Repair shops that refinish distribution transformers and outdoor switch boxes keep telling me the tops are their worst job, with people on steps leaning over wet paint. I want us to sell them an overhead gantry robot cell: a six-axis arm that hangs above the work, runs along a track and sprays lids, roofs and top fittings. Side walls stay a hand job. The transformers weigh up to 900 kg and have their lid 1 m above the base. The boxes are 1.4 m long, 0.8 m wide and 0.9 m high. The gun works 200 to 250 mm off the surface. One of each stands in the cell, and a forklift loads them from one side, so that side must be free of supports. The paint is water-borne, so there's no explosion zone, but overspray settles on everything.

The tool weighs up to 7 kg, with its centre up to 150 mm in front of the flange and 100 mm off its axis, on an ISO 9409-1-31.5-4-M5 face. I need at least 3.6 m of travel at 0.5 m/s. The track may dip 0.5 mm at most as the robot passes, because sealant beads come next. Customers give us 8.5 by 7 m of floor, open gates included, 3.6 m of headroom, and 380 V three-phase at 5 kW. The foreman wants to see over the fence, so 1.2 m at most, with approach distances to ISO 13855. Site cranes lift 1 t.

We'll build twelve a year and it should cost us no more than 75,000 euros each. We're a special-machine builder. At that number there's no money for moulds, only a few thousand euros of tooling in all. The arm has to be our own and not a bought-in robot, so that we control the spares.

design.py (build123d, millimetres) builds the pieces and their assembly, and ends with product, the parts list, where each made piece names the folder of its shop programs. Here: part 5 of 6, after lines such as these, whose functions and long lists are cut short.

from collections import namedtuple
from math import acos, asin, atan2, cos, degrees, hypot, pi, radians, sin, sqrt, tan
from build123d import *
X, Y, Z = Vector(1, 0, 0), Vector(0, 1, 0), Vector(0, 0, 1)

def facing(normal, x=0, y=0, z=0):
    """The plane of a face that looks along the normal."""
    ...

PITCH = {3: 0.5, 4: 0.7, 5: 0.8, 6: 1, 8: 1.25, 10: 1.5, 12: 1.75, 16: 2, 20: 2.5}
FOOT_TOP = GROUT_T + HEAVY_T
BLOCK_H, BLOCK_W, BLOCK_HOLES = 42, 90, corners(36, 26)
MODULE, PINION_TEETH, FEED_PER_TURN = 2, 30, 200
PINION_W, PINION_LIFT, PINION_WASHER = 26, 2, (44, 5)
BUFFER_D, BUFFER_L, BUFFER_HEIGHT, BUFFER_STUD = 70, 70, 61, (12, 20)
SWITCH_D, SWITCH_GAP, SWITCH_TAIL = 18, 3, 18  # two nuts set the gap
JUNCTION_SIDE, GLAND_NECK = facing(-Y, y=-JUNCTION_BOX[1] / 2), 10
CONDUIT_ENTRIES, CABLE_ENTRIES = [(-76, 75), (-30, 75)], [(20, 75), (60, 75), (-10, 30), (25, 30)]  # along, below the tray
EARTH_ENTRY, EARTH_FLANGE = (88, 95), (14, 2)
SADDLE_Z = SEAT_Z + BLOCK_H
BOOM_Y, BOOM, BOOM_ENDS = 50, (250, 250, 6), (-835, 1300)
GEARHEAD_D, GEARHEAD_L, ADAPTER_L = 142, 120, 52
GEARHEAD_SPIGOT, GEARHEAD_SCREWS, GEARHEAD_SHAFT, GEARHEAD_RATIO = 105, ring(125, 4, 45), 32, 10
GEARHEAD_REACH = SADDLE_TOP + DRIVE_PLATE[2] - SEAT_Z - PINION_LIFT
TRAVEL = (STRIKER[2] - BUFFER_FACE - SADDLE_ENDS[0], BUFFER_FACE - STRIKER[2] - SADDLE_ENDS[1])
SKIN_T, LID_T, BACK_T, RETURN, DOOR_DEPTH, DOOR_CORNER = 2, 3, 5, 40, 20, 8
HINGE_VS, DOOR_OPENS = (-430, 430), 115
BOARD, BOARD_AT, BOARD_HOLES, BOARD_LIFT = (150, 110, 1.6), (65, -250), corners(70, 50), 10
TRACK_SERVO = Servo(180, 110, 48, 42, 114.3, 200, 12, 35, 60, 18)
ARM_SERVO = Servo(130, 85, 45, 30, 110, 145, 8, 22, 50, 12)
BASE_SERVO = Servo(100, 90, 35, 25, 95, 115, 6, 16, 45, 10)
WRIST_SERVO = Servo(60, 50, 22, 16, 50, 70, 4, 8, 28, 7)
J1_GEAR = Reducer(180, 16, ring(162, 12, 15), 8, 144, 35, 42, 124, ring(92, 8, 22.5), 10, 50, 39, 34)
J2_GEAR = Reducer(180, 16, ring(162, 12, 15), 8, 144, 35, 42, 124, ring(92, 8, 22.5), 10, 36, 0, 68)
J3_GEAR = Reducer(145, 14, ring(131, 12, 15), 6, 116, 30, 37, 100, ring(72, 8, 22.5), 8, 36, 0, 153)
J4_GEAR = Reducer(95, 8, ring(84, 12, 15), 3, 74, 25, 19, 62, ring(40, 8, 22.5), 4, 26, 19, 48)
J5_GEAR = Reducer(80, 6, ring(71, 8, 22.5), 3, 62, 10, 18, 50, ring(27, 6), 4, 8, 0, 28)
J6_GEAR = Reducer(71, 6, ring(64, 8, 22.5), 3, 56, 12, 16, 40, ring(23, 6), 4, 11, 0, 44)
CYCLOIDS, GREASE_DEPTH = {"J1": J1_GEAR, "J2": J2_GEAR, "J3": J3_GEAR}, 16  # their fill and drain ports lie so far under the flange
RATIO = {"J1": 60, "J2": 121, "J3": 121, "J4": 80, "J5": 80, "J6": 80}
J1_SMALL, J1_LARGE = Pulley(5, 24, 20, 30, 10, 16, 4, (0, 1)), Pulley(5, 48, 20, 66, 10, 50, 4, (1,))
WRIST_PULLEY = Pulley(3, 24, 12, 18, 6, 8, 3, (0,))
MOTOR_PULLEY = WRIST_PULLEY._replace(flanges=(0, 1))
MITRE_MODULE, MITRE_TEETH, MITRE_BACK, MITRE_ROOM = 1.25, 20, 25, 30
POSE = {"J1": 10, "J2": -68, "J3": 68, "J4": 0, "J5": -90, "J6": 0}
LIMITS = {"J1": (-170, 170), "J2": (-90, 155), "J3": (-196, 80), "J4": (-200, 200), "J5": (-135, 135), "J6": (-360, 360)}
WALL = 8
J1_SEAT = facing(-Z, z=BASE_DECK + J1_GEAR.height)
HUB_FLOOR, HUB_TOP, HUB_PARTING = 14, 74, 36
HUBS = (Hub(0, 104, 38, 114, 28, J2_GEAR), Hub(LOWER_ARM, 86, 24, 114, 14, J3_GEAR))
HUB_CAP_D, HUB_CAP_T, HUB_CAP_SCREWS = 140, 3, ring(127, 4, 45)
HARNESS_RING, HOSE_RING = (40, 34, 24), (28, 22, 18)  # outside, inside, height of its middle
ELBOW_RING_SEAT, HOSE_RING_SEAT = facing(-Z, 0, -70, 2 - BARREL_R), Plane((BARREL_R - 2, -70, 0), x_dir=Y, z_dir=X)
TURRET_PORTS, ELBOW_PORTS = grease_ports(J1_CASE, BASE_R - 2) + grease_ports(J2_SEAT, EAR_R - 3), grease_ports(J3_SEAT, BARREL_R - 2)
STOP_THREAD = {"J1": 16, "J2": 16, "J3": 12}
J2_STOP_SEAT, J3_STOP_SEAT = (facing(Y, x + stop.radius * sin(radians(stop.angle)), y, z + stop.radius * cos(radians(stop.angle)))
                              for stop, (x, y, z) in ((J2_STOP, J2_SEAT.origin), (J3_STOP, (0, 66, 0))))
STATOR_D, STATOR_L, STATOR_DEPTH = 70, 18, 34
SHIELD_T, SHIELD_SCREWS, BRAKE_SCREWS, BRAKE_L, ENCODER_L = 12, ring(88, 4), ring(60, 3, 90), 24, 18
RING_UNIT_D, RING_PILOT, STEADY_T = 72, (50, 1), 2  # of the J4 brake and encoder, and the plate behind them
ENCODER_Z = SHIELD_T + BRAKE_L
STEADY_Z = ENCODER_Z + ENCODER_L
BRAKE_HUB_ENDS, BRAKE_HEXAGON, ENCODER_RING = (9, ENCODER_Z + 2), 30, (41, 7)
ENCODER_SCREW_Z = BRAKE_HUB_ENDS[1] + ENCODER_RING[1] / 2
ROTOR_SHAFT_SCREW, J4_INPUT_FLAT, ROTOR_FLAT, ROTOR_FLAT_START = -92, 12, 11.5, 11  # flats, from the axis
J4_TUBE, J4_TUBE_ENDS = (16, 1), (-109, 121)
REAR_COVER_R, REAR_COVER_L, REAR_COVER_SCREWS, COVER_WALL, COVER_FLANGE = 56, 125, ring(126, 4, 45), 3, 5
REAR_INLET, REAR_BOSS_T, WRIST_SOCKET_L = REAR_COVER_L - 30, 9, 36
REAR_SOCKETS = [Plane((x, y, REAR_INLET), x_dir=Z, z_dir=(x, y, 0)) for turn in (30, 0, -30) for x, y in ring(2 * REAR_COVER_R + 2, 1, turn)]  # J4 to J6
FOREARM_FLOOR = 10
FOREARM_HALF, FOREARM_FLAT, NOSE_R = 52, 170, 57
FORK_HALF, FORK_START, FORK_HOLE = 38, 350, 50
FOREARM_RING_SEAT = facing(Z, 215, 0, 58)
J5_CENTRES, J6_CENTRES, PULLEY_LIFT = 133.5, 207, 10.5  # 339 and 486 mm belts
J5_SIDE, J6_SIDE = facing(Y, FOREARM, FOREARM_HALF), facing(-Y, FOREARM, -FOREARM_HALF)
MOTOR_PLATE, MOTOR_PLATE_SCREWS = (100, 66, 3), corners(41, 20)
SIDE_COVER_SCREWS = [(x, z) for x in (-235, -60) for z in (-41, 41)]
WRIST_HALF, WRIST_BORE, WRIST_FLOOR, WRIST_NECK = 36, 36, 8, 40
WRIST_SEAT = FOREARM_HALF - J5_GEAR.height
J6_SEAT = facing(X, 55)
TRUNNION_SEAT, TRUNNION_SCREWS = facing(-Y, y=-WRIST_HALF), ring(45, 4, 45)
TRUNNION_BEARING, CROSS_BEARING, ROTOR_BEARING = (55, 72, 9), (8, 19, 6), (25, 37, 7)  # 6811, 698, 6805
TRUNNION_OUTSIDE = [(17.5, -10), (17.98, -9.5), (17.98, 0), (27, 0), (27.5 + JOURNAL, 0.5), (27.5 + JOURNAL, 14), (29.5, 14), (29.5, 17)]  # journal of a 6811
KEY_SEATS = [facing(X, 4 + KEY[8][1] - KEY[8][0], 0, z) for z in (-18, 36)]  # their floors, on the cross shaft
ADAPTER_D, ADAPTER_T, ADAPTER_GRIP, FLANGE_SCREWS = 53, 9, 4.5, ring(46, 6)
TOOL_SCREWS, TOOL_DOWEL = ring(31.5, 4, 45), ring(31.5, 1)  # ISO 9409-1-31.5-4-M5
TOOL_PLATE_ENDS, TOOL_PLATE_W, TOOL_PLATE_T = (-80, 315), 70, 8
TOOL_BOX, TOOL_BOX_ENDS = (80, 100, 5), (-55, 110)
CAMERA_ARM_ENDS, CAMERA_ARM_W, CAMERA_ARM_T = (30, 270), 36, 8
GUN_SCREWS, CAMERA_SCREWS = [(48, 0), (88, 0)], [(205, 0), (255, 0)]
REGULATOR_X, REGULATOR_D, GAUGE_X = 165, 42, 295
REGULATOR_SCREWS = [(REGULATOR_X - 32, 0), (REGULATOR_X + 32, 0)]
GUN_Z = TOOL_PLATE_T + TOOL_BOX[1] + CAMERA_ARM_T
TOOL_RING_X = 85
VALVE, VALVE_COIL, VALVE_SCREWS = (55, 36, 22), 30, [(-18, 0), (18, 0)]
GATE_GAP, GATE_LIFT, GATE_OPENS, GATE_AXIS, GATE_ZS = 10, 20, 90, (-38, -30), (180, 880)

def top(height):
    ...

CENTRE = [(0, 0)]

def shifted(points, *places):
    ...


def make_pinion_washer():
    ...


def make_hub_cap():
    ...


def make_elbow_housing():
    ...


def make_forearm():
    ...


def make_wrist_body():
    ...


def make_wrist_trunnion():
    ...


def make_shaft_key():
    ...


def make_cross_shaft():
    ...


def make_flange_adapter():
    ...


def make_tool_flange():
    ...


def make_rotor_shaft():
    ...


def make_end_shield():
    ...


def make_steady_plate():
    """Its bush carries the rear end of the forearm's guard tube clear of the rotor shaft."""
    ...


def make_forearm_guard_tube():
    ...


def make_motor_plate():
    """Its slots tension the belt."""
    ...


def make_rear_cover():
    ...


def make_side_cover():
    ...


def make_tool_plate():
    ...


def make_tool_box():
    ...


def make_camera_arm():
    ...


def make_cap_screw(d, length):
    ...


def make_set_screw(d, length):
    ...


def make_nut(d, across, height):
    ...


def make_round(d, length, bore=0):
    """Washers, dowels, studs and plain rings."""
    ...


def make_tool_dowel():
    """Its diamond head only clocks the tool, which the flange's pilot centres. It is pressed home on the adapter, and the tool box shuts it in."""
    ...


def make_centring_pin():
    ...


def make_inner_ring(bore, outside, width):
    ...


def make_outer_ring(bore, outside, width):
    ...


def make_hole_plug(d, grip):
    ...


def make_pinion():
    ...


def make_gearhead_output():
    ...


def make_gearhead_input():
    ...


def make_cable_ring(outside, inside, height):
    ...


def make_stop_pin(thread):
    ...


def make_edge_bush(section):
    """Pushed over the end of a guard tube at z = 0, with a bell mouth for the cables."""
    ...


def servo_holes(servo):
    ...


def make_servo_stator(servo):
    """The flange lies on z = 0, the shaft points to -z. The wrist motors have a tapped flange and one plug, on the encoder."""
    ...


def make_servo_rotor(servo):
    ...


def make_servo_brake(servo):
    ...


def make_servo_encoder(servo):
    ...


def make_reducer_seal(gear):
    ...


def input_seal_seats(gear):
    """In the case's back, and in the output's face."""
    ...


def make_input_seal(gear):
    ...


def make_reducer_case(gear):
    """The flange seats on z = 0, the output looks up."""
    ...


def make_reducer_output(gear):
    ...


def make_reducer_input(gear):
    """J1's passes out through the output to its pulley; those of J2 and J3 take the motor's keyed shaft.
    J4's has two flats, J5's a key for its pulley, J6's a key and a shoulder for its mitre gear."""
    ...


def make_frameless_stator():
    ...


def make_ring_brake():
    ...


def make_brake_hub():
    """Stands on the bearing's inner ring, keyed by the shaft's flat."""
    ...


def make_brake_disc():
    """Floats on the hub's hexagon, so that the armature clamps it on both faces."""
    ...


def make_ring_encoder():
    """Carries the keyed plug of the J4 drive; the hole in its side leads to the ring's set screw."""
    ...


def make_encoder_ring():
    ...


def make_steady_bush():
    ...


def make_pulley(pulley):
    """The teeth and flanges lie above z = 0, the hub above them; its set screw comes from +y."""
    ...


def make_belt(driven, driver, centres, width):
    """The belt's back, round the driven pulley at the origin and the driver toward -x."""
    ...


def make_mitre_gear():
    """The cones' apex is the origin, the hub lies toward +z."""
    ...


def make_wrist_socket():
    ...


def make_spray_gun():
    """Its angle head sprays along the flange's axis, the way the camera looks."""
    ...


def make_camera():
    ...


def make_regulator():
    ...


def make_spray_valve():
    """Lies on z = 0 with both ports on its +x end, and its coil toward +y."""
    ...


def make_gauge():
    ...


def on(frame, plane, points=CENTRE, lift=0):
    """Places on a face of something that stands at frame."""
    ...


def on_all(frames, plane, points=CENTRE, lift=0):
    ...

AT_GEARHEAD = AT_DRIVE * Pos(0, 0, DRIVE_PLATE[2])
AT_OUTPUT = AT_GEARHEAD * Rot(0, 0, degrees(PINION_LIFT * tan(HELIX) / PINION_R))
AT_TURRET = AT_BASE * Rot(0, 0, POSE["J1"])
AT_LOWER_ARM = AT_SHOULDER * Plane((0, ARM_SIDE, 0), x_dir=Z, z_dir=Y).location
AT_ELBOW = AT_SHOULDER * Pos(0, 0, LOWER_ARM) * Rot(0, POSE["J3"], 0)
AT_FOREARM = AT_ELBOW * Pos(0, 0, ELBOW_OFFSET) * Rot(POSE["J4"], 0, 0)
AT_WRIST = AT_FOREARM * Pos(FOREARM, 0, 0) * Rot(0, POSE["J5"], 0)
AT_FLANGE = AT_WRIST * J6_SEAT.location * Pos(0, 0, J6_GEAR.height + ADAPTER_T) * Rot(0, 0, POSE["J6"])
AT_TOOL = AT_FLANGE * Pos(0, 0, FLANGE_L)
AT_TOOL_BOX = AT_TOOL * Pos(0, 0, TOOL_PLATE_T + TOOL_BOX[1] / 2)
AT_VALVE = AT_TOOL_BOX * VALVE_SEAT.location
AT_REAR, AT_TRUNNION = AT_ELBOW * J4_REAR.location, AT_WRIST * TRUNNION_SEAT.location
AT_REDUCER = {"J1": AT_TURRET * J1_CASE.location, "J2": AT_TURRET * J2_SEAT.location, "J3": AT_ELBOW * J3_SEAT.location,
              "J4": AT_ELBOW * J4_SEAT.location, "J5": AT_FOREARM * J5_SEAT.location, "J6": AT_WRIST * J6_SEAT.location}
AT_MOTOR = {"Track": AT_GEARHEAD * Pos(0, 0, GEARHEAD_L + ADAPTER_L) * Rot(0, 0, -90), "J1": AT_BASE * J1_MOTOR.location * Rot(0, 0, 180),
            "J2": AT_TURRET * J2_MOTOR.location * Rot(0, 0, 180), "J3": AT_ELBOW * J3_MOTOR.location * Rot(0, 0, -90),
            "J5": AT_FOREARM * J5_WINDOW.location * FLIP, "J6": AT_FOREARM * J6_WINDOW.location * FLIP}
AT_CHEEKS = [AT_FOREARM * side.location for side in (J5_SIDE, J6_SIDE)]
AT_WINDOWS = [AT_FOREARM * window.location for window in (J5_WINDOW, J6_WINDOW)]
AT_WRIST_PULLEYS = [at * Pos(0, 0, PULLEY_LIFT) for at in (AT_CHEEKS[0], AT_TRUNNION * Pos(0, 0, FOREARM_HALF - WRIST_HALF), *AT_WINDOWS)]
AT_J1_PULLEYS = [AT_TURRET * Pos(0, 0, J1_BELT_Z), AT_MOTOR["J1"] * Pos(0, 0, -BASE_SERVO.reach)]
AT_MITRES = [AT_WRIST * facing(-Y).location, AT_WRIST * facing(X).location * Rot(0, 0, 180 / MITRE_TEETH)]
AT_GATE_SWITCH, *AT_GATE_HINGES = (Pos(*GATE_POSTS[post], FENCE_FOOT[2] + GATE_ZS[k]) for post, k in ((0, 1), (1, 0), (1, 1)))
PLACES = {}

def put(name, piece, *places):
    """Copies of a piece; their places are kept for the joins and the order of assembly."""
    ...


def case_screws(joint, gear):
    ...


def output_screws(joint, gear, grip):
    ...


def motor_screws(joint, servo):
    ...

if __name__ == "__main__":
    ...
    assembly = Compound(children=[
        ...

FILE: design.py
        *put("Hub cap", make_hub_cap(), on(AT_LOWER_ARM, top(HUB_TOP), [(hub.x, 0) for hub in HUBS])),  # Hub cap
        *put("Hub cap screw", make_cap_screw(4, 10), on(AT_LOWER_ARM, top(HUB_TOP + HUB_CAP_T), shifted(HUB_CAP_SCREWS, *[(hub.x, 0) for hub in HUBS]))),  # Hub cap screw
        *put("Elbow housing", make_elbow_housing(), AT_ELBOW),  # Elbow housing
        *put("Elbow grease plug", make_set_screw(10, 8), [AT_ELBOW * port.location for port in ELBOW_PORTS]),  # Elbow grease plug
        *put("J3 stop pin", make_stop_pin(STOP_THREAD["J3"]), on(AT_ELBOW, J3_STOP_SEAT)),  # J3 stop pin
        *put("Elbow harness ring", make_cable_ring(*HARNESS_RING), on(AT_ELBOW, ELBOW_RING_SEAT)),  # Elbow harness ring
        *put("Elbow hose ring", make_cable_ring(*HOSE_RING), on(AT_ELBOW, HOSE_RING_SEAT)),  # Elbow hose ring
        *put("J3 reducer case", make_reducer_case(J3_GEAR), AT_REDUCER["J3"]),  # J3 reducer case
        *put("J3 reducer seal", make_reducer_seal(J3_GEAR), AT_REDUCER["J3"]),  # J3 reducer seal
        *put("J3 rear seal", make_input_seal(J3_GEAR), on(AT_REDUCER["J3"], input_seal_seats(J3_GEAR)[0])),  # J3 rear seal
        *put("J3 case screw", make_cap_screw(6, 25), case_screws("J3", J3_GEAR)),  # J3 case screw
        *put("J3 motor stator", make_servo_stator(ARM_SERVO), AT_MOTOR["J3"]),  # J3 motor stator
        *put("J3 brake", make_servo_brake(ARM_SERVO), AT_MOTOR["J3"]),  # J3 brake
        *put("J3 encoder", make_servo_encoder(ARM_SERVO), AT_MOTOR["J3"]),  # J3 encoder
        *put("J3 motor screw", make_cap_screw(8, 25), motor_screws("J3", ARM_SERVO)),  # J3 motor screw
        *put("J4 reducer case", make_reducer_case(J4_GEAR), AT_REDUCER["J4"]),  # J4 reducer case
        *put("J4 reducer seal", make_reducer_seal(J4_GEAR), AT_REDUCER["J4"]),  # J4 reducer seal
        *put("J4 case screw", make_cap_screw(3, 16), case_screws("J4", J4_GEAR)),  # J4 case screw
        *put("J4 motor stator", make_frameless_stator(), on(AT_REAR, top(-STATOR_DEPTH))),  # J4 motor stator
        *put("End shield", make_end_shield(), AT_REAR),  # End shield
        *put("End shield screw", make_cap_screw(4, 20), on(AT_REAR, top(SHIELD_T), SHIELD_SCREWS)),  # End shield screw
        *put("Rotor bearing outer", make_outer_ring(*ROTOR_BEARING), on(AT_REAR, top(2))),  # Rotor bearing outer
        *put("J4 brake", make_ring_brake(), on(AT_REAR, top(SHIELD_T))),  # J4 brake
        *put("J4 encoder", make_ring_encoder(), on(AT_REAR, top(ENCODER_Z))),  # J4 encoder
        *put("Steady plate", make_steady_plate(), on(AT_REAR, top(STEADY_Z))),  # Steady plate
        *put("Steady bush", make_steady_bush(), on(AT_REAR, top(STEADY_Z + STEADY_T))),  # Steady bush
        *put("J4 brake screw", make_cap_screw(3, 50), on(AT_REAR, top(STEADY_Z + STEADY_T), BRAKE_SCREWS)),  # J4 brake screw
        *put("Rear cover", make_rear_cover(), AT_REAR),  # Rear cover
        *put("Wrist socket", make_wrist_socket(), [AT_REAR * face.location for face in REAR_SOCKETS]),  # Wrist socket
        *put("Wrist socket nut", make_nut(16, 19, 4), [AT_REAR * face.offset(-REAR_BOSS_T - 4).location for face in REAR_SOCKETS]),  # Wrist socket nut
        *put("Rear cover screw", make_cap_screw(4, 12), on(AT_REAR, top(COVER_FLANGE), REAR_COVER_SCREWS)),  # Rear cover screw
        *put("Forearm", make_forearm(), AT_FOREARM),  # Forearm
        *put("J4 reducer output", make_reducer_output(J4_GEAR), AT_REDUCER["J4"]),  # J4 reducer output
        *put("J4 output screw", make_cap_screw(4, 16), output_screws("J4", J4_GEAR, FOREARM_FLOOR)),  # J4 output screw
        *put("Forearm guard tube", make_forearm_guard_tube(), on(AT_FOREARM, facing(X))),  # Forearm guard tube
        *put("Forearm edge bush", make_edge_bush(J4_TUBE), [AT_FOREARM * facing(way, x).location for way, x in zip((-X, X), J4_TUBE_ENDS)]),  # Forearm edge bush
        *put("Fork plug", make_hole_plug(FORK_HOLE, WALL), on(AT_FOREARM, facing(X, FORK_START))),  # Fork plug
        *put("Forearm hose ring", make_cable_ring(*HOSE_RING), on(AT_FOREARM, FOREARM_RING_SEAT)),  # Forearm hose ring
        *put("J5 motor stator", make_servo_stator(WRIST_SERVO), AT_MOTOR["J5"]),  # J5 motor stator
        *put("J5 brake", make_servo_brake(WRIST_SERVO), AT_MOTOR["J5"]),  # J5 brake
        *put("J5 encoder", make_servo_encoder(WRIST_SERVO), AT_MOTOR["J5"]),  # J5 encoder
        *put("J6 motor stator", make_servo_stator(WRIST_SERVO), AT_MOTOR["J6"]),  # J6 motor stator
        *put("J6 brake", make_servo_brake(WRIST_SERVO), AT_MOTOR["J6"]),  # J6 brake
        *put("J6 encoder", make_servo_encoder(WRIST_SERVO), AT_MOTOR["J6"]),  # J6 encoder
        *put("Motor plate", make_motor_plate(), AT_WINDOWS),  # Motor plate
        *put("Wrist motor screw", make_cap_screw(4, 10), on_all(AT_WINDOWS, top(MOTOR_PLATE[2]), servo_holes(WRIST_SERVO))),  # Wrist motor screw
        *put("Motor plate screw", make_cap_screw(4, 10), on_all(AT_WINDOWS, top(MOTOR_PLATE[2]), MOTOR_PLATE_SCREWS)),  # Motor plate screw
        *put("J5 reducer case", make_reducer_case(J5_GEAR), AT_REDUCER["J5"]),  # J5 reducer case
        *put("J5 reducer seal", make_reducer_seal(J5_GEAR), AT_REDUCER["J5"]),  # J5 reducer seal
        *put("J5 case screw", make_cap_screw(3, 12), on(AT_FOREARM, J5_SIDE, J5_GEAR.holes)),  # J5 case screw
        *put("Trunnion bearing outer", make_outer_ring(*TRUNNION_BEARING), on(AT_FOREARM, J6_SIDE, lift=-11)),  # Trunnion bearing outer
        *put("J5 belt", make_belt(WRIST_PULLEY, MOTOR_PULLEY, J5_CENTRES, 9), on(AT_CHEEKS[0], top(PULLEY_LIFT))),  # J5 belt
        *put("J6 belt", make_belt(WRIST_PULLEY, MOTOR_PULLEY, J6_CENTRES, 9), on(AT_CHEEKS[1], top(PULLEY_LIFT))),  # J6 belt
        *put("Side cover", make_side_cover(), AT_CHEEKS),  # Side cover
        *put("Side cover screw", make_cap_screw(4, 12), on_all(AT_CHEEKS, top(COVER_FLANGE), SIDE_COVER_SCREWS)),  # Side cover screw
        *put("Wrist body", make_wrist_body(), AT_WRIST),  # Wrist body
        *put("J5 reducer output", make_reducer_output(J5_GEAR), on(AT_WRIST, facing(-Y, y=FOREARM_HALF))),  # J5 reducer output
        *put("J5 output screw", make_cap_screw(4, 16), on(AT_WRIST, facing(-Y, y=WRIST_SEAT - WRIST_FLOOR), J5_GEAR.output_holes)),  # J5 output screw
        *put("Wrist trunnion", make_wrist_trunnion(), AT_TRUNNION),  # Wrist trunnion
        *put("Trunnion screw", make_cap_screw(3, 25), on(AT_TRUNNION, top(TRUNNION_OUTSIDE[-1][1]), TRUNNION_SCREWS)),  # Trunnion screw
        *put("Trunnion bearing inner", make_inner_ring(*TRUNNION_BEARING), on(AT_TRUNNION, top(5))),  # Trunnion bearing inner
        *put("Cross bearing outer", make_outer_ring(*CROSS_BEARING), on(AT_TRUNNION, top(-10)), on(AT_TRUNNION, top(11))),  # Cross bearing outer
        *put("J6 reducer case", make_reducer_case(J6_GEAR), AT_REDUCER["J6"]),  # J6 reducer case
        *put("J6 reducer seal", make_reducer_seal(J6_GEAR), AT_REDUCER["J6"]),  # J6 reducer seal
        *put("J6 case screw", make_cap_screw(3, 12), case_screws("J6", J6_GEAR)),  # J6 case screw
        *put("J6 reducer output", make_reducer_output(J6_GEAR), AT_REDUCER["J6"]),  # J6 reducer output
        *put("Flange adapter", make_flange_adapter(), on(AT_FLANGE, top(-ADAPTER_T))),  # Flange adapter
        *put("Tool flange", make_tool_flange(), AT_FLANGE),  # Tool flange
        *put("J6 output screw", make_cap_screw(4, 12), output_screws("J6", J6_GEAR, ADAPTER_GRIP)),  # J6 output screw
        *put("Flange screw", make_cap_screw(3, 10), on(AT_FLANGE, top(5), FLANGE_SCREWS)),  # Flange screw
        *put("Tool dowel", make_tool_dowel(), on(AT_TOOL, top(0), TOOL_DOWEL)),  # Tool dowel
        *put("Tool plate", make_tool_plate(), AT_TOOL),  # Tool plate
        *put("Centring pin", make_centring_pin(), AT_TOOL),  # Centring pin
        *put("Tool hose ring", make_cable_ring(*HOSE_RING), on(AT_TOOL, facing(-Z, TOOL_RING_X))),  # Tool hose ring
        *put("Tool box", make_tool_box(), AT_TOOL_BOX),  # Tool box
        *put("Tool screw", make_cap_screw(5, 25), on(AT_TOOL, top(TOOL_PLATE_T + TOOL_BOX[2]), TOOL_SCREWS)),  # Tool screw
        *put("Spray valve", make_spray_valve(), AT_VALVE),  # Spray valve
        *put("Valve screw", make_cap_screw(4, 12), on(AT_VALVE, facing(-Z), VALVE_SCREWS, TOOL_BOX[2])),  # Valve screw
        *put("Camera arm", make_camera_arm(), on(AT_TOOL, top(GUN_Z - CAMERA_ARM_T))),  # Camera arm
        *put("Spray gun", make_spray_gun(), on(AT_TOOL, top(GUN_Z))),  # Spray gun
        *put("Gun screw", make_cap_screw(5, 25), on(AT_TOOL, top(GUN_Z + 10), GUN_SCREWS)),  # Gun screw
        *put("Camera", make_camera(), on(AT_TOOL, top(GUN_Z))),  # Camera
        *put("Camera screw", make_cap_screw(4, 16), on(AT_TOOL, top(GUN_Z + 8), CAMERA_SCREWS)),  # Camera screw
        *put("Regulator", make_regulator(), on(AT_TOOL, facing(-Z, REGULATOR_X))),  # Regulator
        *put("Regulator screw", make_cap_screw(4, 12), on(AT_TOOL, facing(-Z), REGULATOR_SCREWS, 6)),  # Regulator screw
        *put("Gauge", make_gauge(), on(AT_TOOL, facing(-Z, GAUGE_X))),  # Gauge
        *put("Gearhead output", make_gearhead_output(), AT_OUTPUT),  # Gearhead output
        *put("Pinion", make_pinion(), on(AT_OUTPUT, top(-GEARHEAD_REACH))),  # Pinion
        *put("Pinion washer", make_pinion_washer(), on(AT_OUTPUT, facing(-Z, z=-GEARHEAD_REACH))),  # Pinion washer
        *put("Pinion screw", make_cap_screw(8, 20), on(AT_OUTPUT, facing(-Z, z=-GEARHEAD_REACH), lift=PINION_WASHER[1])),  # Pinion screw
        *put("Gearhead input", make_gearhead_input(), on(AT_MOTOR["Track"], top(-GEARHEAD_L - ADAPTER_L))),  # Gearhead input
        *put("Track motor rotor", make_servo_rotor(TRACK_SERVO), AT_MOTOR["Track"]),  # Track motor rotor
        *put("J1 motor rotor", make_servo_rotor(BASE_SERVO), AT_MOTOR["J1"]),  # J1 motor rotor
        *put("J2 motor rotor", make_servo_rotor(ARM_SERVO), AT_MOTOR["J2"]),  # J2 motor rotor
        *put("J3 motor rotor", make_servo_rotor(ARM_SERVO), AT_MOTOR["J3"]),  # J3 motor rotor
        *put("J5 motor rotor", make_servo_rotor(WRIST_SERVO), AT_MOTOR["J5"]),  # J5 motor rotor
        *put("J6 motor rotor", make_servo_rotor(WRIST_SERVO), AT_MOTOR["J6"]),  # J6 motor rotor
        *put("J1 reducer input", make_reducer_input(J1_GEAR), on(AT_TURRET, J1_SEAT)),  # J1 reducer input
        *put("J2 reducer input", make_reducer_input(J2_GEAR), AT_REDUCER["J2"] * Rot(0, 0, 180)),  # J2 reducer input
        *put("J3 reducer input", make_reducer_input(J3_GEAR), AT_REDUCER["J3"] * Rot(0, 0, 90)),  # J3 reducer input
        *put("Input screw", make_cap_screw(6, 20), on_all([AT_MOTOR["J2"], AT_MOTOR["J3"]], facing(-Z, z=-ARM_SERVO.reach - 10))),  # Input screw
        *put("J4 reducer input", make_reducer_input(J4_GEAR), AT_REDUCER["J4"]),  # J4 reducer input
        *put("J5 reducer input", make_reducer_input(J5_GEAR), AT_REDUCER["J5"]),  # J5 reducer input
        *put("J6 reducer input", make_reducer_input(J6_GEAR), on(AT_MITRES[1], top(J6_SEAT.origin.X))),  # J6 reducer input
        *put("J1 large pulley", make_pulley(J1_LARGE), AT_J1_PULLEYS[0]),  # J1 large pulley
        *put("J1 small pulley", make_pulley(J1_SMALL), AT_J1_PULLEYS[1]),  # J1 small pulley
        *put("J1 set screw", make_set_screw(4, 6), [at * facing(Y, 0, p.bore / 2 + 6, p.width + p.hub_l / 2).location for at, p in zip(AT_J1_PULLEYS, (J1_LARGE, J1_SMALL))]),  # J1 set screw
        *put("Rotor shaft", make_rotor_shaft(), AT_REAR),  # Rotor shaft
        *put("Rotor set screw", make_set_screw(4, 6), [AT_REAR * facing(way, z=ROTOR_SHAFT_SCREW).offset(J4_INPUT_FLAT + 6).location for way in (X, Y)]),  # Rotor set screw
        *put("J4 motor rotor", make_round(49.8, STATOR_L + 1, 40), on(AT_REAR, top(-STATOR_DEPTH - 1))),  # J4 motor rotor
        *put("Rotor bearing inner", make_inner_ring(*ROTOR_BEARING), on(AT_REAR, top(2))),  # Rotor bearing inner
        *put("J4 brake hub", make_brake_hub(), AT_REAR),  # J4 brake hub
        *put("J4 brake disc", make_brake_disc(), on(AT_REAR, top(SHIELD_T + 1.2))),  # J4 brake disc
        *put("J4 encoder ring", make_encoder_ring(), on(AT_REAR, top(BRAKE_HUB_ENDS[1]))),  # J4 encoder ring
        *put("Encoder set screw", make_set_screw(3, 8), on(AT_REAR, facing(X, ROTOR_FLAT + 8, 0, ENCODER_SCREW_Z))),  # Encoder set screw
        *put("Wrist pulley", make_pulley(WRIST_PULLEY), AT_WRIST_PULLEYS[:2]),  # Wrist pulley
        *put("Motor pulley", make_pulley(MOTOR_PULLEY), AT_WRIST_PULLEYS[2:]),  # Motor pulley
        *put("Pulley set screw", make_set_screw(3, 5), on_all(AT_WRIST_PULLEYS, facing(Y, 0, 9, WRIST_PULLEY.width + WRIST_PULLEY.hub_l / 2))),  # Pulley set screw
        *put("Cross shaft", make_cross_shaft(), AT_TRUNNION),  # Cross shaft
        *put("Shaft key", make_shaft_key(), [AT_TRUNNION * floor.location for floor in KEY_SEATS]),  # Shaft key
        *put("Mitre shim", make_round(11, 1, 8.05), on(AT_MITRES[0], top(MITRE_BACK))),  # Mitre shim
        *put("Cross bearing inner", make_inner_ring(*CROSS_BEARING), on(AT_TRUNNION, top(-10)), on(AT_TRUNNION, top(11))),  # Cross bearing inner
        *put("Mitre gear", make_mitre_gear(), AT_MITRES),  # Mitre gear
        *put("Mitre set screw", make_set_screw(3, 5), on_all(AT_MITRES, facing(Y, 0, 9, MITRE_BACK - 4))),  # Mitre set screw
    ])

    # ======== Pieces: what they are made of, or what is bought

    BLUE, ARM_BLUE, NAVY, IVORY, YELLOW = "#17488f paint", "#1445ad paint", "#14276e paint", "#d9d8cf paint", "#dfa317 paint"
    STEEL, SHEET, ALLOY, CASTING = "mild steel S235", "steel DC01", "aluminium 6061-T6", "aluminium A356"  # castings are sent out for T6 before machining

    def listed(names):
        return [name for text in names for name in text.split(", ")]

    def each(*names):
        """Every copy of these pieces."""
        return [f"{name}-{k + 1}" for name in listed(names) for k in range(len(PLACES[name]))]

    COPIES = dict(zip(each(*PLACES), assembly.children))

    def made(material, finish, *names):
        return {name: {"folder": name.lower().replace(" ", "_"), "material": material, "finish": finish} for name in listed(names)}

    def standard(sizes):
        return {name: {"bought": size} for size, names in sizes.items() for name in listed([names])}

    def bought(what, material, finish, grams, *threads, **more):
        return {"bought": what, "material": material, "finish": finish, "grams": grams, "threads": sum(threads, []), **more}

    def threads(d, start, end, points=CENTRE, plane=Plane.XY, male=False, pitch=None):
        return [{"male": male, "d": d, "pitch": pitch or PITCH[d], "from": plane.from_local_coords((x, y, start)),
                 "to": plane.from_local_coords((x, y, end))} for x, y in points]

    def servo_motor(joint, servo, rating, grams, finish):
        what = f"AC servo motor {servo.frame} mm, 400 V, {rating}, multi-turn absolute encoder that needs no battery ({joint})"
        tapped = threads(4, 0, servo.flange, servo_holes(servo)) if servo is WRIST_SERVO else []
        shaft_end = threads(6, -servo.reach, 16 - servo.reach) if servo is ARM_SERVO else []
        return {f"{joint} motor stator": bought(what, "steel", finish, 0.55 * grams, tapped),
                f"{joint} motor rotor": bought(what, "steel", "bright steel", 0.22 * grams, shaft_end),
                f"{joint} brake": bought(what, "steel", "black paint", 0.2 * grams),
                f"{joint} encoder": bought(what, "PA6-GF30", "black plastic", 0.03 * grams)}

    def reducer(joint, gear, kind, torque, grams):
        what = f"{kind}, {RATIO[joint]} to 1, {torque} N m"
        tapped = threads(gear.output_screw, gear.height, gear.height - 2.2 * gear.output_screw, gear.output_holes)
        parts = {"case": ("blackened steel", []), "output": ("bright steel", tapped), "input": ("bright steel", [])}
        volume = {part: COPIES[f"{joint} reducer {part}-1"].volume for part in parts}
        steel = {f"{joint} reducer {part}": bought(what, "alloy steel", finish, round(grams * volume[part] / sum(volume.values())), screwed)
                 for part, (finish, screwed) in parts.items()}
        seals = ("reducer", "rear", "front") if joint in CYCLOIDS else ("reducer",)
        return {**steel, **{f"{joint} {seal} seal": {"bought": what, "material": "rubber NBR", "finish": "black rubber"} for seal in seals}}

    def pulley(p, grams):
        tapped = threads(p.screw, p.hub_d / 2, p.bore / 2, plane=facing(Y, z=p.width + p.hub_l / 2))
        return bought(f"timing pulley HTD {p.pitch}M, {p.teeth} teeth, bore {p.bore} with keyway, flanges: {len(p.flanges)}", "aluminium 6061", "aluminium", grams, tapped)

    def neck(d=22, length=14):
        return threads(d, 0, -length, male=True, pitch=1.5)

    RAIL_SET = "profile rail 30, 5280 long, with two flanged carriages, 38.7 kN"
    CHAIN = "energy chain 110 x 56, bend radius 165, 2860 long, self-supporting, with its fixed and its moving end bracket"
    BRUSH = "felt oiling brush 22 on a hollow stem, M10"
    GEARHEAD = f"planetary gearbox 142, {GEARHEAD_RATIO} to 1, 305 N m"
    J4_MOTOR = "frameless servo motor 70 x 18, bore 40, 400 V, 1.25 N m"
    J4_BRAKE = "spring-applied brake 1 N m, 24 V, with a floating disc on a hexagon hub, bore 25 with a flat"
    J4_ENCODER = "multi-turn absolute ring encoder 41, bore 25 with a flat, 18 bit, with a Wiegand turn counter that needs no battery"
    HINGE, MUSHROOM = f"weld-on lift-off hinge 12 x 80 with a stop at {DOOR_OPENS} degrees", "emergency stop button 22 mm, two break contacts"
    BUTTON = "push button 22 mm, momentary, one make contact, 24 V 2 A, IP65"
    POWER_CONNECTOR = "heavy-duty connector, size 16 B, 40 contacts and earth, 500 V 16 A: bulkhead housing, and hood with latches"
    GATE_HINGE = f"lift-off hinge with a clamp for 10 mm glass and a stop at {GATE_OPENS} degrees, 40 kg a pair"

    pieces = {
        **made(STEEL, BLUE, "Foot plate, Column tube, Foot gusset, Cap gusset, Cap plate, Beam pad, Beam tube, Beam end plate",
               "Master rail strip, Rail strip, Rack strip, Tray bracket, Saddle, Boom tube, Jack block, Boom flange, Boom cap, Boom pad, Arm pad",
               "Cage sill, Cage post, Duct post, Cage rung, Cage brace, Cage top rail, Cage tie, Cage lug, Head plate, Cage shelf"),
        "Saddle rib": {"folder": "cap_gusset", "material": STEEL, "finish": BLUE},
        **made(STEEL, "zinc steel", "End stop, Striker, Switch bracket, Drive plate, Pinion washer, Motor plate, Base motor plate, Steady plate"),
        **made(STEEL, YELLOW, "Post foot, Console post, Curtain post, Loading post, Pallet runner, Pallet header, Pallet leg, Pallet tie",
               "Cradle leg, Cradle beam, Cradle tie, Anchor lug"),
        **made(STEEL, IVORY, "Cable duct, Console floor, Cabinet floor, Cabinet back"),
        **made(SHEET, BLUE, "Chain tray, Cage roof"),
        **made(SHEET, IVORY, "Cabinet lid, Cabinet side, Seal rail, Cabinet door, Pendant hook",
               "Console hood, Console cheek, Console back"),
        **made(CASTING, NAVY, "Arm base, Turret, Lower arm"), **made(CASTING, ARM_BLUE, "Elbow housing, Forearm"),
        **made(ALLOY, NAVY, "Hub cap"), **made(ALLOY, ARM_BLUE, "Wrist body"),
        **made(ALLOY, "aluminium", "End shield, Socket plate, Signal plate, Tool plate, Camera arm, Fence foot, Fence cap, Base guard tube, Forearm guard tube"),
        **made("aluminium 6063-T6", "aluminium", "Fence post, Gate post, Long top channel, Short top channel, Floor duct, Cross duct, Tool box"),
        **made("steel C45", "bright steel", "Wrist trunnion, Cross shaft, Rotor shaft, Flange adapter, Tool flange"),
        **made("PA12", ARM_BLUE, "Rear cover, Side cover"),
        **made("FR4", "green", "Brake board"),
        **standard({
            "ISO4762 M3x6": "Board screw", "ISO4762 M3x10": "Flange screw", "ISO4762 M3x12": "J5 case screw, J6 case screw",
            "ISO4762 M3x16": "J4 case screw", "ISO4762 M3x25": "Trunnion screw", "ISO4762 M3x50": "J4 brake screw",
            "ISO4762 M4x10": "Hub cap screw, Wrist motor screw, Motor plate screw, Filter screw, Power socket screw",
            "ISO4762 M4x12": "Rear cover screw, Side cover screw, Socket plate screw, Valve screw, Regulator screw, J6 output screw",
            "ISO4762 M4x16": "J4 output screw, J5 output screw, Camera screw", "ISO4762 M4x20": "End shield screw", "ISO4762 M4x30": "Fan screw",
            "ISO4762 M5x8": "Sensor box screw, Moving end screw, Curtain screw, Duct screw, Unit screw",
            "ISO4762 M5x12": "Switch bracket screw, Junction box screw, Fixed end screw, Hook screw",
            "ISO4762 M5x16": "J1 plate screw", "ISO7089 M5": "J1 plate washer",
            "ISO4762 M5x25": "Tool screw, Gun screw", "ISO7040 M5": "Tray nut, Hook nut", "ISO7040 M6": "Earth nut, Beam earth nut",
            "ISO4762 M6x10": "Tray screw", "ISO4762 M6x12": "Cabinet screw", "ISO4762 M6x16": "J1 motor screw",
            "ISO4762 M6x20": "Input screw", "ISO4762 M6x25": "J3 case screw, Gate screw", "ISO4035 M8": "Jack nut",
            "ISO4762 M6x30": "Rack screw", "ISO4762 M8x20": "Pinion screw",
            "ISO4762 M8x25": "Rail screw, J2 motor screw, J3 motor screw, J3 output screw, Striker screw",
            "ISO4762 M8x35": "J1 case screw, J2 case screw", "ISO4017 M8x45": "Jack screw", "ISO4762 M10x20": "Lug screw",
            "ISO4762 M10x30": "Gearhead screw, J1 output screw, J2 output screw", "ISO4762 M10x40": "Block screw, Drive plate screw",
            "ISO4762 M12x40": "Track motor screw", "ISO4762 M12x50": "End stop screw", "ISO4762 M16x30": "Head bolt",
            "ISO4762 M16x40": "Base bolt", "ISO4017 M16x45": "Cap bolt", "ISO4017 M16x70": "Levelling screw",
            "ISO10642 M8x30": "Fence post screw", "ISO10642 M10x30": "Fence cap screw",
            "ISO4026 M3x5": "Pulley set screw, Mitre set screw", "ISO4026 M3x8": "Encoder set screw",
            "ISO4026 M4x6": "J1 set screw, Rotor set screw", "ISO4032 M20": "Anchor nut", "ISO7089 M20": "Anchor washer",
            "ISO4032 M10": "Floor nut", "ISO7089 M10": "Floor washer, Drive plate washer",
            "ISO2338 6x20": "Rail datum pin, Block datum pin", "ISO2338 6x36": "Rack pin",
            "ISO2338 8x40": "End stop pin", "CLINCH M6": "Clinch nut",
            "BEARING 6805": "Rotor bearing inner, Rotor bearing outer", "BEARING 698": "Cross bearing inner, Cross bearing outer"}),
        "Trunnion bearing inner": bought("thin section ball bearing 6811, 55 x 72 x 9, sealed", "bearing steel", "bright steel", 30),
        "Trunnion bearing outer": bought("thin section ball bearing 6811, 55 x 72 x 9, sealed", "bearing steel", "bright steel", 53),
        "Base dowel": bought("locating pin, round head 12, shank 10 s6, hardened", "steel", "ground steel", 23),
        "Tool dowel": bought("locating pin, diamond head 5 f7, shank 5 s6 x 15, hardened", "steel", "ground steel", 3.1),
        "Diamond pin": bought("locating pin, diamond head 12, shank 10 s6, hardened", "steel", "ground steel", 18),
        "Grout bed": bought("non-shrink grout", "concrete", "#8d8d8a paint", 22000),
        "Anchor stud": bought("resin anchor stud M20 x 260, drawn above the floor", "steel", "zinc steel", 215, threads(20, 0, FOOT_TOP + 28, male=True)),
        "Floor stud": bought("resin anchor stud M10 x 115, drawn above the floor", "steel", "zinc steel", 15, threads(10, 0, 25, male=True)),
        "Profile rail": bought(RAIL_SET, "bearing steel", "ground steel", 23600),
        "Rail block": bought(RAIL_SET, "bearing steel", "ground steel", 1090, threads(10, BLOCK_H, BLOCK_H - 16, BLOCK_HOLES)),
        "Rack": bought("helical rack, module 2, 24 x 24, five matched lengths of 1000, hardened and ground", "steel", "ground steel", 20200),
        "Pinion": bought("helical pinion, module 2, 30 teeth, bore 32 with keyway, hardened and ground", "steel", "ground steel", 460),
        "Gearhead case": bought(GEARHEAD, "steel", "aluminium", 11500, threads(10, 0, 20, GEARHEAD_SCREWS),
                                threads(12, 0, -26, servo_holes(TRACK_SERVO), top(GEARHEAD_L + ADAPTER_L))),
        "Gearhead output": bought(GEARHEAD, "steel", "bright steel", 2600, threads(8, 0.5 - GEARHEAD_REACH, 22 - GEARHEAD_REACH)),
        "Gearhead input": bought(GEARHEAD, "steel", "bright steel", 1400),
        **servo_motor("Track", TRACK_SERVO, "1.8 kW, 8.6 N m, 24 V brake 20 N m", 15000, "black paint"),
        **servo_motor("J1", BASE_SERVO, "1 kW, 3.2 N m, 24 V brake 7.8 N m", 5500, NAVY),
        **servo_motor("J2", ARM_SERVO, "1.5 kW, 5.4 N m, 24 V brake 10 N m", 7000, "black paint"),
        **servo_motor("J3", ARM_SERVO, "0.85 kW, 2.9 N m, 24 V brake 10 N m", 6000, ARM_BLUE),
        **servo_motor("J5", WRIST_SERVO, "150 W, 0.48 N m, 24 V brake 0.6 N m", 900, "black paint"),
        **servo_motor("J6", WRIST_SERVO, "150 W, 0.48 N m, 24 V brake 0.6 N m", 900, "black paint"),
        **reducer("J1", J1_GEAR, "cycloidal reducer with crossed roller output bearing, hollow shaft", 400, 8500),
        **reducer("J2", J2_GEAR, "cycloidal reducer with crossed roller output bearing", 412, 9300),
        **reducer("J3", J3_GEAR, "cycloidal reducer with crossed roller output bearing", 167, 5200),
        **reducer("J4", J4_GEAR, "strain wave reducer, hollow unit 20", 34, 1350),
        **reducer("J5", J5_GEAR, "strain wave reducer, flat unit 17", 22, 680),
        **reducer("J6", J6_GEAR, "strain wave reducer, high-torque unit 14", 10, 520),
        "J4 motor stator": bought(J4_MOTOR, "laminated silicon steel", "copper", 270),
        "J4 motor rotor": bought(J4_MOTOR, "steel", "nickel", 112),
        "J4 brake": bought(J4_BRAKE, "steel", "blackened steel", 380),
        "J4 brake disc": bought(J4_BRAKE, "steel", "bright steel", 40),
        "J4 brake hub": bought(J4_BRAKE, "steel", "bright steel", 45),
        "J4 encoder": bought(J4_ENCODER, "aluminium", "black paint", 70),
        "J4 encoder ring": bought(J4_ENCODER, "steel", "bright steel", 45, threads(3, ENCODER_RING[0] / 2, ROTOR_FLAT, plane=facing(X, z=ENCODER_RING[1] / 2))),
        "J1 large pulley": pulley(J1_LARGE, 170), "J1 small pulley": pulley(J1_SMALL, 60),
        "Wrist pulley": pulley(WRIST_PULLEY, 13), "Motor pulley": pulley(MOTOR_PULLEY, 14),
        "J1 belt": bought("timing belt HTD 5M, 15 wide, 535 long", "rubber", "black rubber", 32, flexible=True),
        "J5 belt": bought("timing belt HTD 3M, 9 wide, 339 long", "rubber", "black rubber", 7, flexible=True),
        "J6 belt": bought("timing belt HTD 3M, 9 wide, 486 long", "rubber", "black rubber", 10, flexible=True),
        "Mitre gear": bought("mitre gear, module 1.25, 20 teeth, bore 8 with keyway, hardened", "steel", "blackened steel", 30,
                             threads(3, 9, 4, plane=facing(Y, z=MITRE_BACK - 4))),
        "Buffer": bought("cellular polyurethane buffer 70 x 70, 410 J, M12 stud", "rubber", "black rubber", 230, threads(12, 0, -BUFFER_STUD[1], male=True)),
        "Rack lubricator": bought("single-point oil dispenser, 60 ml a year, gas driven, M10", "aluminium", "aluminium", 130, threads(10, 0, -10, male=True)),
        "Brush holder": bought(BRUSH, "steel", "zinc steel", 45, threads(10, 0, -10, male=True)), "Rack brush": bought(BRUSH, "felt", "grey felt", 3),
        "Limit switch": bought("inductive proximity switch M18, 24 V, 8 mm", "brass", "nickel", 60, threads(SWITCH_D, 0, -SWITCH_TAIL, male=True, pitch=1)),
        "Switch nut": bought("lock nut M18 x 1", "brass", "nickel", 8, threads(SWITCH_D, 0, 4, pitch=1)),
        "Cable clip": bought("cable ring 14, M6 stud", "steel", "zinc steel", 8, threads(6, 0, -8, male=True)),
        "Column grommet": bought("grommet for a 25 hole in 6 mm", "rubber", "black rubber", 3),
        "Floor grommet": bought("grommet for a 25 hole in 3 mm", "rubber", "black rubber", 2.5),
        "Harness grommet": bought("split strain relief grommet for a 32 bore, ten holes", "rubber", "black rubber", 12),
        "Post grommet": bought("grommet for a 24 hole in 5 mm", "rubber", "black rubber", 2.5),
        "Duct grommet": bought("grommet for a 24 hole in 2 mm", "rubber", "black rubber", 2),
        "Harness clip": bought("flat cable clip 80 x 20, M6 stud", "steel", "black paint", 56, threads(6, 0, -8, male=True)),
        "Harness guide": bought("flat cable guide 66 x 12, M6 stud", "steel", "black paint", 60, threads(6, 0, -8, male=True)),
        **{name: bought("split cable guide ring 34, M6 stud", "steel", "black paint", 42, threads(6, 0, -8, male=True)) for name in ("Harness ring", "Elbow harness ring")},
        **{f"{link} hose ring": bought("split cable guide ring 22, M6 stud", "steel", "black paint", 22, threads(6, 0, -8, male=True)) for link in ("Elbow", "Forearm", "Tool")},
        "Base edge bush": bought("push-on end bush with a bell mouth, for 35 tube", "PA6", "black plastic", 4),
        "Forearm edge bush": bought("push-on end bush with a bell mouth, for 16 tube", "PA6", "black plastic", 2),
        "Steady bush": bought("flanged polymer plain bearing 16 x 18 x 6", "acetal (POM)", "grey plastic", 1),
        "Fork plug": bought("blind grommet for a 50 hole in 8 mm", "rubber EPDM", "black rubber", 9),
        "Duct plug": bought("blind grommet for a 12 hole in 2 mm", "rubber EPDM", "#d9d8cf plastic", 1),
        "Centring pin": bought("centring pin, head 20 g6, shank 16 p6", "steel", "ground steel", 24),
        "Shaft key": bought("parallel key DIN 6885 A, 2 x 2 x 10", "steel", "bright steel", 0.3),
        "Mitre shim": bought("shim ring 8 x 11 x 1, chosen to set the backlash", "steel", "bright steel", 0.4),
        "Sensor box": bought("sensor distribution box, four M12 ports, 24 V", "PA6", "grey plastic", 150),
        "Junction box": bought("terminal box 200 x 130 x 110, 400 V 25 A", "steel", "#1c2744 paint", 1500,
                               *[threads(d, 0, -GLAND_NECK - 3, at, JUNCTION_SIDE, pitch=1.5) for d, at in ((32, CONDUIT_ENTRIES), (20, CABLE_ENTRIES))]),
        "Chain fixed end": bought(CHAIN, "PA6", "black plastic", 2000), "Chain moving end": bought(CHAIN, "PA6", "black plastic", 2000),
        "Breaker": bought("circuit breaker, three poles, 400 V 16 A", "PA6", "white plastic", 700),
        "Line filter": bought("line filter, three-phase, 400 V 16 A", "steel", "zinc steel", 1200),
        "Power supply": bought("power supply 400 V to 24 V, 240 W", "aluminium", "aluminium", 1000),
        "Contactor": bought("contactor 400 V 18 A, coil 24 V", "PA6", "grey plastic", 500),
        "Safety relay": bought("configurable safety relay, ten two-channel inputs, two instant and two delayed contacts, 24 V", "PA6", "yellow plastic", 300),
        "Motion controller": bought("seven-axis motion controller with I/O, 24 V 40 W", "steel", "dark grey paint", 2200),
        "Arm amplifier": bought("six-axis servo drive with converter, 400 V in, 4 kW, 30 A peak", "aluminium", "dark grey paint", 11000),
        "Track amplifier": bought("servo drive 400 V in, 2 kW, 30 A peak", "aluminium", "dark grey paint", 2700),
        "Braking resistor": bought("braking resistor 40 ohm", "aluminium", "aluminium", 500),
        "Fan": bought("fan 120 x 25, 24 V 3 W", "PBT-GF30", "black plastic", 160),
        "Inlet filter": bought("louvred inlet filter 150, IP54, with gasket and G4 mat", "ABS", "#d9d8cf plastic", 170),
        "Outlet filter": bought("roof outlet filter 150, IP54, with gasket and G4 mat", "ABS", "#d9d8cf plastic", 170),
        "Door seal": bought("door seal frame 392 x 1242, self-adhesive hollow profile 12 x 22", "rubber EPDM", "black rubber", 330),
        "Release selector": bought("rotary selector switch 22 mm, off and seven ways, 24 V 2 A, IP65", "PA6", "black plastic", 50, neck()),
        "Release button": bought(BUTTON, "PA6", "yellow plastic", 35, neck()),
        "Power gland": bought("cable gland M32, for 13 to 21", "PA6", "grey plastic", 28, neck(32, GLAND_NECK)),
        "Power gland nut": bought("lock nut M32 x 1.5", "brass", "nickel", 12, threads(32, 0, 5, pitch=1.5)),
        "Standoff": bought("hexagon standoff M3 x 10, male and female", "brass", "brass", 2, threads(3, 0, -5, male=True), threads(3, BOARD_LIFT, 3)),
        "Terminal strip": bought("two-tier terminal strip, 28 ways, 24 V 10 A, with a 2 A fuse in its supply way", "PA6", "grey plastic", 110),
        **{name: bought("earth weld stud M6 x 12 with flange", "steel", "copper", 5, threads(6, EARTH_FLANGE[1], 12, male=True))
           for name in ("Earth stud", "Beam earth stud")},
        **{name: bought("cable gland M20, for 6 to 12", "PA6", "grey plastic", 12, neck(20, GLAND_NECK)) for name in ("Gland", "Box gland")},
        "Conduit gland": bought("conduit gland M32 with strain relief, for 20", "PA6", "black plastic", 25, neck(32, GLAND_NECK)),
        "Gland nut": bought("lock nut M20 x 1.5", "PA6", "grey plastic", 3, threads(20, 0, 5, pitch=1.5)),
        **{name: bought("panel nut M22 x 1.5", "PA6", "black plastic", 3, threads(22, 0, 5, pitch=1.5)) for name in ("Door nut", "Console nut", "Release nut")},
        "Hinge pin half": bought(HINGE, "steel", IVORY, 60), "Hinge socket half": bought(HINGE, "steel", IVORY, 45),
        "Door lock": bought("captive screw door lock M6", "zinc", "black paint", 70, threads(6, -DOOR_DEPTH, -28, male=True)),
        "Stop button": bought(MUSHROOM, "PA6", "red plastic", 70, neck()),
        "Console stop button": bought(MUSHROOM, "PA6", "red plastic", 70, neck()),
        "Isolator": bought("door isolator switch, three poles, 400 V 25 A", "PA6", "black plastic", 260, neck()),
        "Pendant socket": bought("pendant socket with keyed angled plug", "zinc", "nickel", 240, neck()),
        "Power socket": bought(POWER_CONNECTOR, "aluminium", "grey paint", 230), "Power plug": bought(POWER_CONNECTOR, "aluminium", "grey paint", 340),
        "Base socket": bought("keyed circular bulkhead connector M32 with plug, 37 signal contacts, 60 V 5 A", "zinc", "nickel", 220, neck(32, 12)),
        "J1 power gland": bought("cable gland M20, for 6 to 12", "PA6", "black plastic", 12, neck(20, GLAND_NECK)),
        "J1 encoder gland": bought("cable gland M12, for 3 to 6.5", "PA6", "black plastic", 4, neck(12, GLAND_NECK)),
        "Wrist socket": bought("keyed hybrid bulkhead connector M16 with plug, 4 x 400 V 7 A and 4 signal contacts", "zinc", "nickel", 45, neck(16, 14)),
        "Wrist socket nut": bought("lock nut M16 x 1.5", "brass", "nickel", 3, threads(16, 0, 4, pitch=1.5)),
        **{f"{joint} stop pin": bought(f"stop pin M{d}, grade 10.9, with a bonded polyurethane sleeve 22", "alloy steel", "blackened steel", {12: 50, 16: 74}[d],
                                       threads(d, 0, -1.5 * d, male=True)) for joint, d in STOP_THREAD.items()},
        **{name: bought("taper screw plug DIN906 M10x1, steel, hexagon socket 5", "steel", "zinc steel", 3.9, threads(10, 0, -8, male=True, pitch=1))
           for name in ("Turret grease plug", "Elbow grease plug")},
        "Hose coupling": bought("bulkhead push-in union M14, for 8 mm hose, 10 bar", "stainless steel", "nickel", 35, neck(14, 12)),
        "Pendant": bought("teach pendant with stop button and enabling switch, 24 V", "PC-ABS", "#e8e8e2 plastic", 900),
        "Pendant screen": bought("teach pendant with stop button and enabling switch, 24 V", "PC", "#3c4248 plastic", 90),
        "Light curtain": bought("safety light curtain in a guard frame, type 4, 600 high, 24 V (sender or receiver)", "aluminium", YELLOW, 1200),
        "Loading curtain": bought("safety light curtain in a guard frame, type 4, 900 high, 24 V (sender or receiver)", "aluminium", YELLOW, 1700),
        "Gate switch": bought("coded safety interlock switch with a holding magnet, two channels, 24 V", "PA6-GF30", "black plastic", 110),
        "Gate handle": bought("knob with a coded actuator and a clamp for 10 mm glass", "aluminium", "aluminium", 380),
        "Gate hinge pin": bought(GATE_HINGE, "stainless steel", "stainless steel", 380),
        "Gate hinge clamp": bought(GATE_HINGE, "stainless steel", "stainless steel", 740),
        "Reset button": bought(BUTTON, "PA6", "blue plastic", 35, neck()), "Start button": bought(BUTTON, "PA6", "green plastic", 35, neck()),
        "Mode switch": bought("key switch 22 mm, teach or run, two channels, 24 V 2 A", "PA6", "black plastic", 60, neck()),
        "Touch panel": bought("touch panel 9 inch, 24 V 10 W", "PC-ABS", "#3c4248 plastic", 700),
        "Beacon": bought("signal beacon 50 mm, 24 V 2 W", "PC", "#8c1830 plastic", 60, neck()),
        "Console plug": bought("snap-in blanking plug 120", "PA6", "#d9d8cf plastic", 35),
        "Glazing gasket": bought("glazing channel 14 x 12 for 10 mm glass, 1060 long", "rubber EPDM", "#8d9094 plastic", 80),
        "Long pane": bought("toughened glass 2018 x 1048 x 10", "glass", "clear", 53000),
        "Middle pane": bought("toughened glass 1020 x 1030 x 10", "glass", "clear", 26000),
        "Short pane": bought("toughened glass 1358 x 1048 x 10", "glass", "clear", 36000),
        "Spray gun": bought("automatic air spray gun with a 90 degree head, 1.2 mm nozzle, opened by its air", "stainless steel", "chrome", 620),
        "Spray valve": bought("solenoid valve 3/2, G1/4, normally closed, 24 V 3 W", "aluminium", "aluminium", 160, threads(4, 0, 10, VALVE_SCREWS)),
        "Camera": bought("stereo camera with bracket, 24 V 3 W", "aluminium", "dark grey paint", 240),
        "Regulator": bought("air pressure regulator G1/4 for any position, flanged", "aluminium", "aluminium", 350),
        "Gauge": bought("pressure gauge 40 mm on a pillar with a side port and an M8 stud", "steel", "chrome", 70, threads(8, 0, -TOOL_PLATE_T, male=True)),
        "Transformer": bought("oil distribution transformer, the work", "steel", "#9da2a8 paint", 900000, prop=True),
        "Equipment box": bought("outdoor distribution box, the work", "steel", "#aeaba6 paint", 120000, prop=True),
    }

    # ======== What moves as one; each link's pieces follow each other in the assembly

    def through(first, last):
        names = list(PLACES)
        return each(*names[names.index(first):names.index(last) + 1])

    bodies = {
        "frame": through("Grout bed", "Floor grommet"),
        "gate": through("Middle pane", "Gate handle"),
        "carriage": through("Rail block", "J1 output screw"),  # the cabinet's door swings once its locks are undone, and the fan turns
        "turret": through("Turret", "J2 motor screw"),
        "lower arm": through("Lower arm", "Hub cap screw"),
        "elbow": through("Elbow housing", "Rear cover screw"),
        "forearm": through("Forearm", "Side cover screw"),
        "wrist": through("Wrist body", "J6 case screw"),
        "flange": through("J6 reducer output", "Gauge"),
        "pinion": through("Gearhead output", "Pinion screw"),
        "track rotor": each("Track motor rotor, Gearhead input"),
        "J1 input": each("J1 reducer input, J1 large pulley") + ["J1 set screw-1"],
        "J1 rotor": each("J1 motor rotor, J1 small pulley") + ["J1 set screw-2"],
        "J2 rotor": each("J2 motor rotor, J2 reducer input") + ["Input screw-1"],
        "J3 rotor": each("J3 motor rotor, J3 reducer input") + ["Input screw-2"],
        "J4 rotor": each("J4 reducer input") + through("Rotor shaft", "Encoder set screw"),
        "J5 input": ["J5 reducer input-1", "Wrist pulley-1", "Pulley set screw-1"],
        "J5 rotor": ["J5 motor rotor-1", "Motor pulley-1", "Pulley set screw-3"],
        "J6 input": ["J6 reducer input-1", "Mitre gear-2", "Mitre set screw-2"],
        "cross shaft": each("Cross shaft, Shaft key, Mitre shim, Cross bearing inner") + ["Mitre gear-1", "Mitre set screw-1", "Wrist pulley-2", "Pulley set screw-2"],
        "J6 rotor": ["J6 motor rotor-1", "Motor pulley-2", "Pulley set screw-4"],
    }

    def point(frame, *xyz):
        return (frame * Pos(*xyz)).position

    def way(frame, direction=Z):
        return point(frame, *direction) - frame.position

    def hinge(name, base, moves, frame, axis=Z):
        joint = {"name": name, "type": "hinge", "on": base, "moves": moves, "at": frame.position, "axis": way(frame, axis)}
        return {**joint, "range": [end - POSE[name] for end in LIMITS[name]]} if name in LIMITS else joint

    def spindle(name, base, frame, axis=Z):
        return hinge(name, base, name, frame, axis)

    joints = [
        {"name": "track", "type": "slide", "on": "frame", "moves": "carriage", "at": [0, BOOM_Y, SADDLE_Z], "axis": Y, "range": TRAVEL},
        hinge("J1", "carriage", "turret", AT_REDUCER["J1"], -Z),
        hinge("J2", "turret", "lower arm", AT_REDUCER["J2"]),
        hinge("J3", "lower arm", "elbow", AT_REDUCER["J3"]),
        hinge("J4", "elbow", "forearm", AT_REDUCER["J4"]),
        hinge("J5", "forearm", "wrist", AT_WRIST, Y),
        hinge("J6", "wrist", "flange", AT_FLANGE),
        spindle("pinion", "carriage", AT_GEARHEAD), spindle("track rotor", "carriage", AT_MOTOR["Track"]),
        spindle("J1 input", "carriage", AT_REDUCER["J1"], -Z), spindle("J1 rotor", "carriage", AT_MOTOR["J1"]),
        spindle("J2 rotor", "turret", AT_REDUCER["J2"]), spindle("J3 rotor", "elbow", AT_REDUCER["J3"]),
        spindle("J4 rotor", "elbow", AT_REDUCER["J4"]),
        spindle("J5 input", "forearm", AT_REDUCER["J5"], -Z), spindle("J5 rotor", "forearm", AT_MOTOR["J5"], -Z),
        spindle("J6 input", "wrist", AT_REDUCER["J6"]), spindle("cross shaft", "wrist", AT_TRUNNION),
        spindle("J6 rotor", "forearm", AT_MOTOR["J6"], -Z),
        {**hinge("gate", "frame", "gate", AT_GATE_HINGES[0] * Pos(*GATE_AXIS, 0), -Z), "range": [0, GATE_OPENS], "holds_by": "hand"},
    ]

    def reduces(joint, follower, sign=-1):
        return {"follows": follower, "drive": joint, "ratio": sign * RATIO[joint], "unit": True,
                "between": [f"{joint} reducer input-1", f"{joint} reducer {'case' if joint == 'J1' else 'output'}-1"]}

    couples = [
        {"follows": "pinion", "drive": "track", "ratio": -360 / FEED_PER_TURN, "between": ["Pinion-1", "Rack-1"]},
        {"follows": "track rotor", "drive": "pinion", "ratio": GEARHEAD_RATIO, "between": ["Gearhead input-1", "Gearhead output-1"], "unit": True},
        reduces("J1", "J1 input", 1), reduces("J2", "J2 rotor"), reduces("J3", "J3 rotor", 1),
        reduces("J4", "J4 rotor"), reduces("J5", "J5 input"), reduces("J6", "J6 input"),
        {"follows": "J1 rotor", "drive": "J1 input", "between": ["J1 small pulley-1", "J1 large pulley-1"], "belt": "J1 belt-1"},
        {"follows": "J5 rotor", "drive": "J5 input", "between": ["Motor pulley-1", "Wrist pulley-1"], "belt": "J5 belt-1"},
        {"follows": "cross shaft", "drive": "J6 input", "ratio": -1, "between": ["Mitre gear-1", "Mitre gear-2"]},
        {"follows": "J6 rotor", "drive": "cross shaft", "between": ["Motor pulley-2", "Wrist pulley-2"], "belt": "J6 belt-1"},
    ]

    def drive(joint, rated, peak, speed, **more):
        motor = f"{joint.capitalize()} motor"
        return {"joint": joint, "by": [f"{motor} stator-1", f"{motor} rotor-1"], "rated": rated, "peak": peak, "speed": speed, "brake": True, **more}

    # ======== Joins; welds are MAG fillets but for the earth studs, and screws on the carriage and the arm get thread locker.
    # The arm's covers, hatch plates, motor flanges and reducer cases are bedded on liquid gasket

    def seams(how, first, second):
        """Joins each copy of the first pieces to the copies of the second that it lies against."""
        boxes = {name: COPIES[name].bounding_box() for name in each(first, second)}

        def against(a, b):
            shared = sorted(min(p, q) - max(r, s) for p, q, r, s in zip(a.max, b.max, a.min, b.min))
            return shared[0] > -0.1 and shared[1] > 1
        return [[a, b, how] for a in each(first) for b in each(second) if against(boxes[a], boxes[b])]

    joins = [
        *seams("weld", "Column tube", "Foot plate, Cap plate"),
        *seams("weld", "Foot gusset, Cap gusset", "Column tube, Foot plate, Cap plate"),
        *seams("weld", "Beam tube", "Beam pad, Beam end plate, Master rail strip, Rail strip, Rack strip, Tray bracket"),
        *seams("weld", "Beam earth stud", "Beam tube"),
        *[[stud, sheet, "weld"] for stud, sheet in zip(each("Earth stud"), each("Cabinet back, Cabinet back, Cabinet door, Cage shelf, Cage shelf"))],
        *seams("weld", "Saddle", "Boom tube, Saddle rib, Jack block"),
        *seams("weld", "Boom tube", "Saddle rib, Boom flange, Boom cap, Boom pad, Arm pad"),
        *seams("weld", "Cage post, Duct post", "Cage sill, Cage rung, Cage top rail, Cage tie, Head plate"),
        *seams("weld", "Cage tie", "Cage sill, Cage top rail, Cage lug, Cage shelf, Head plate"),
        *seams("weld", "Cage brace", "Cage rung, Cage top rail"),
        *seams("weld", "Cage roof", "Cage top rail"),
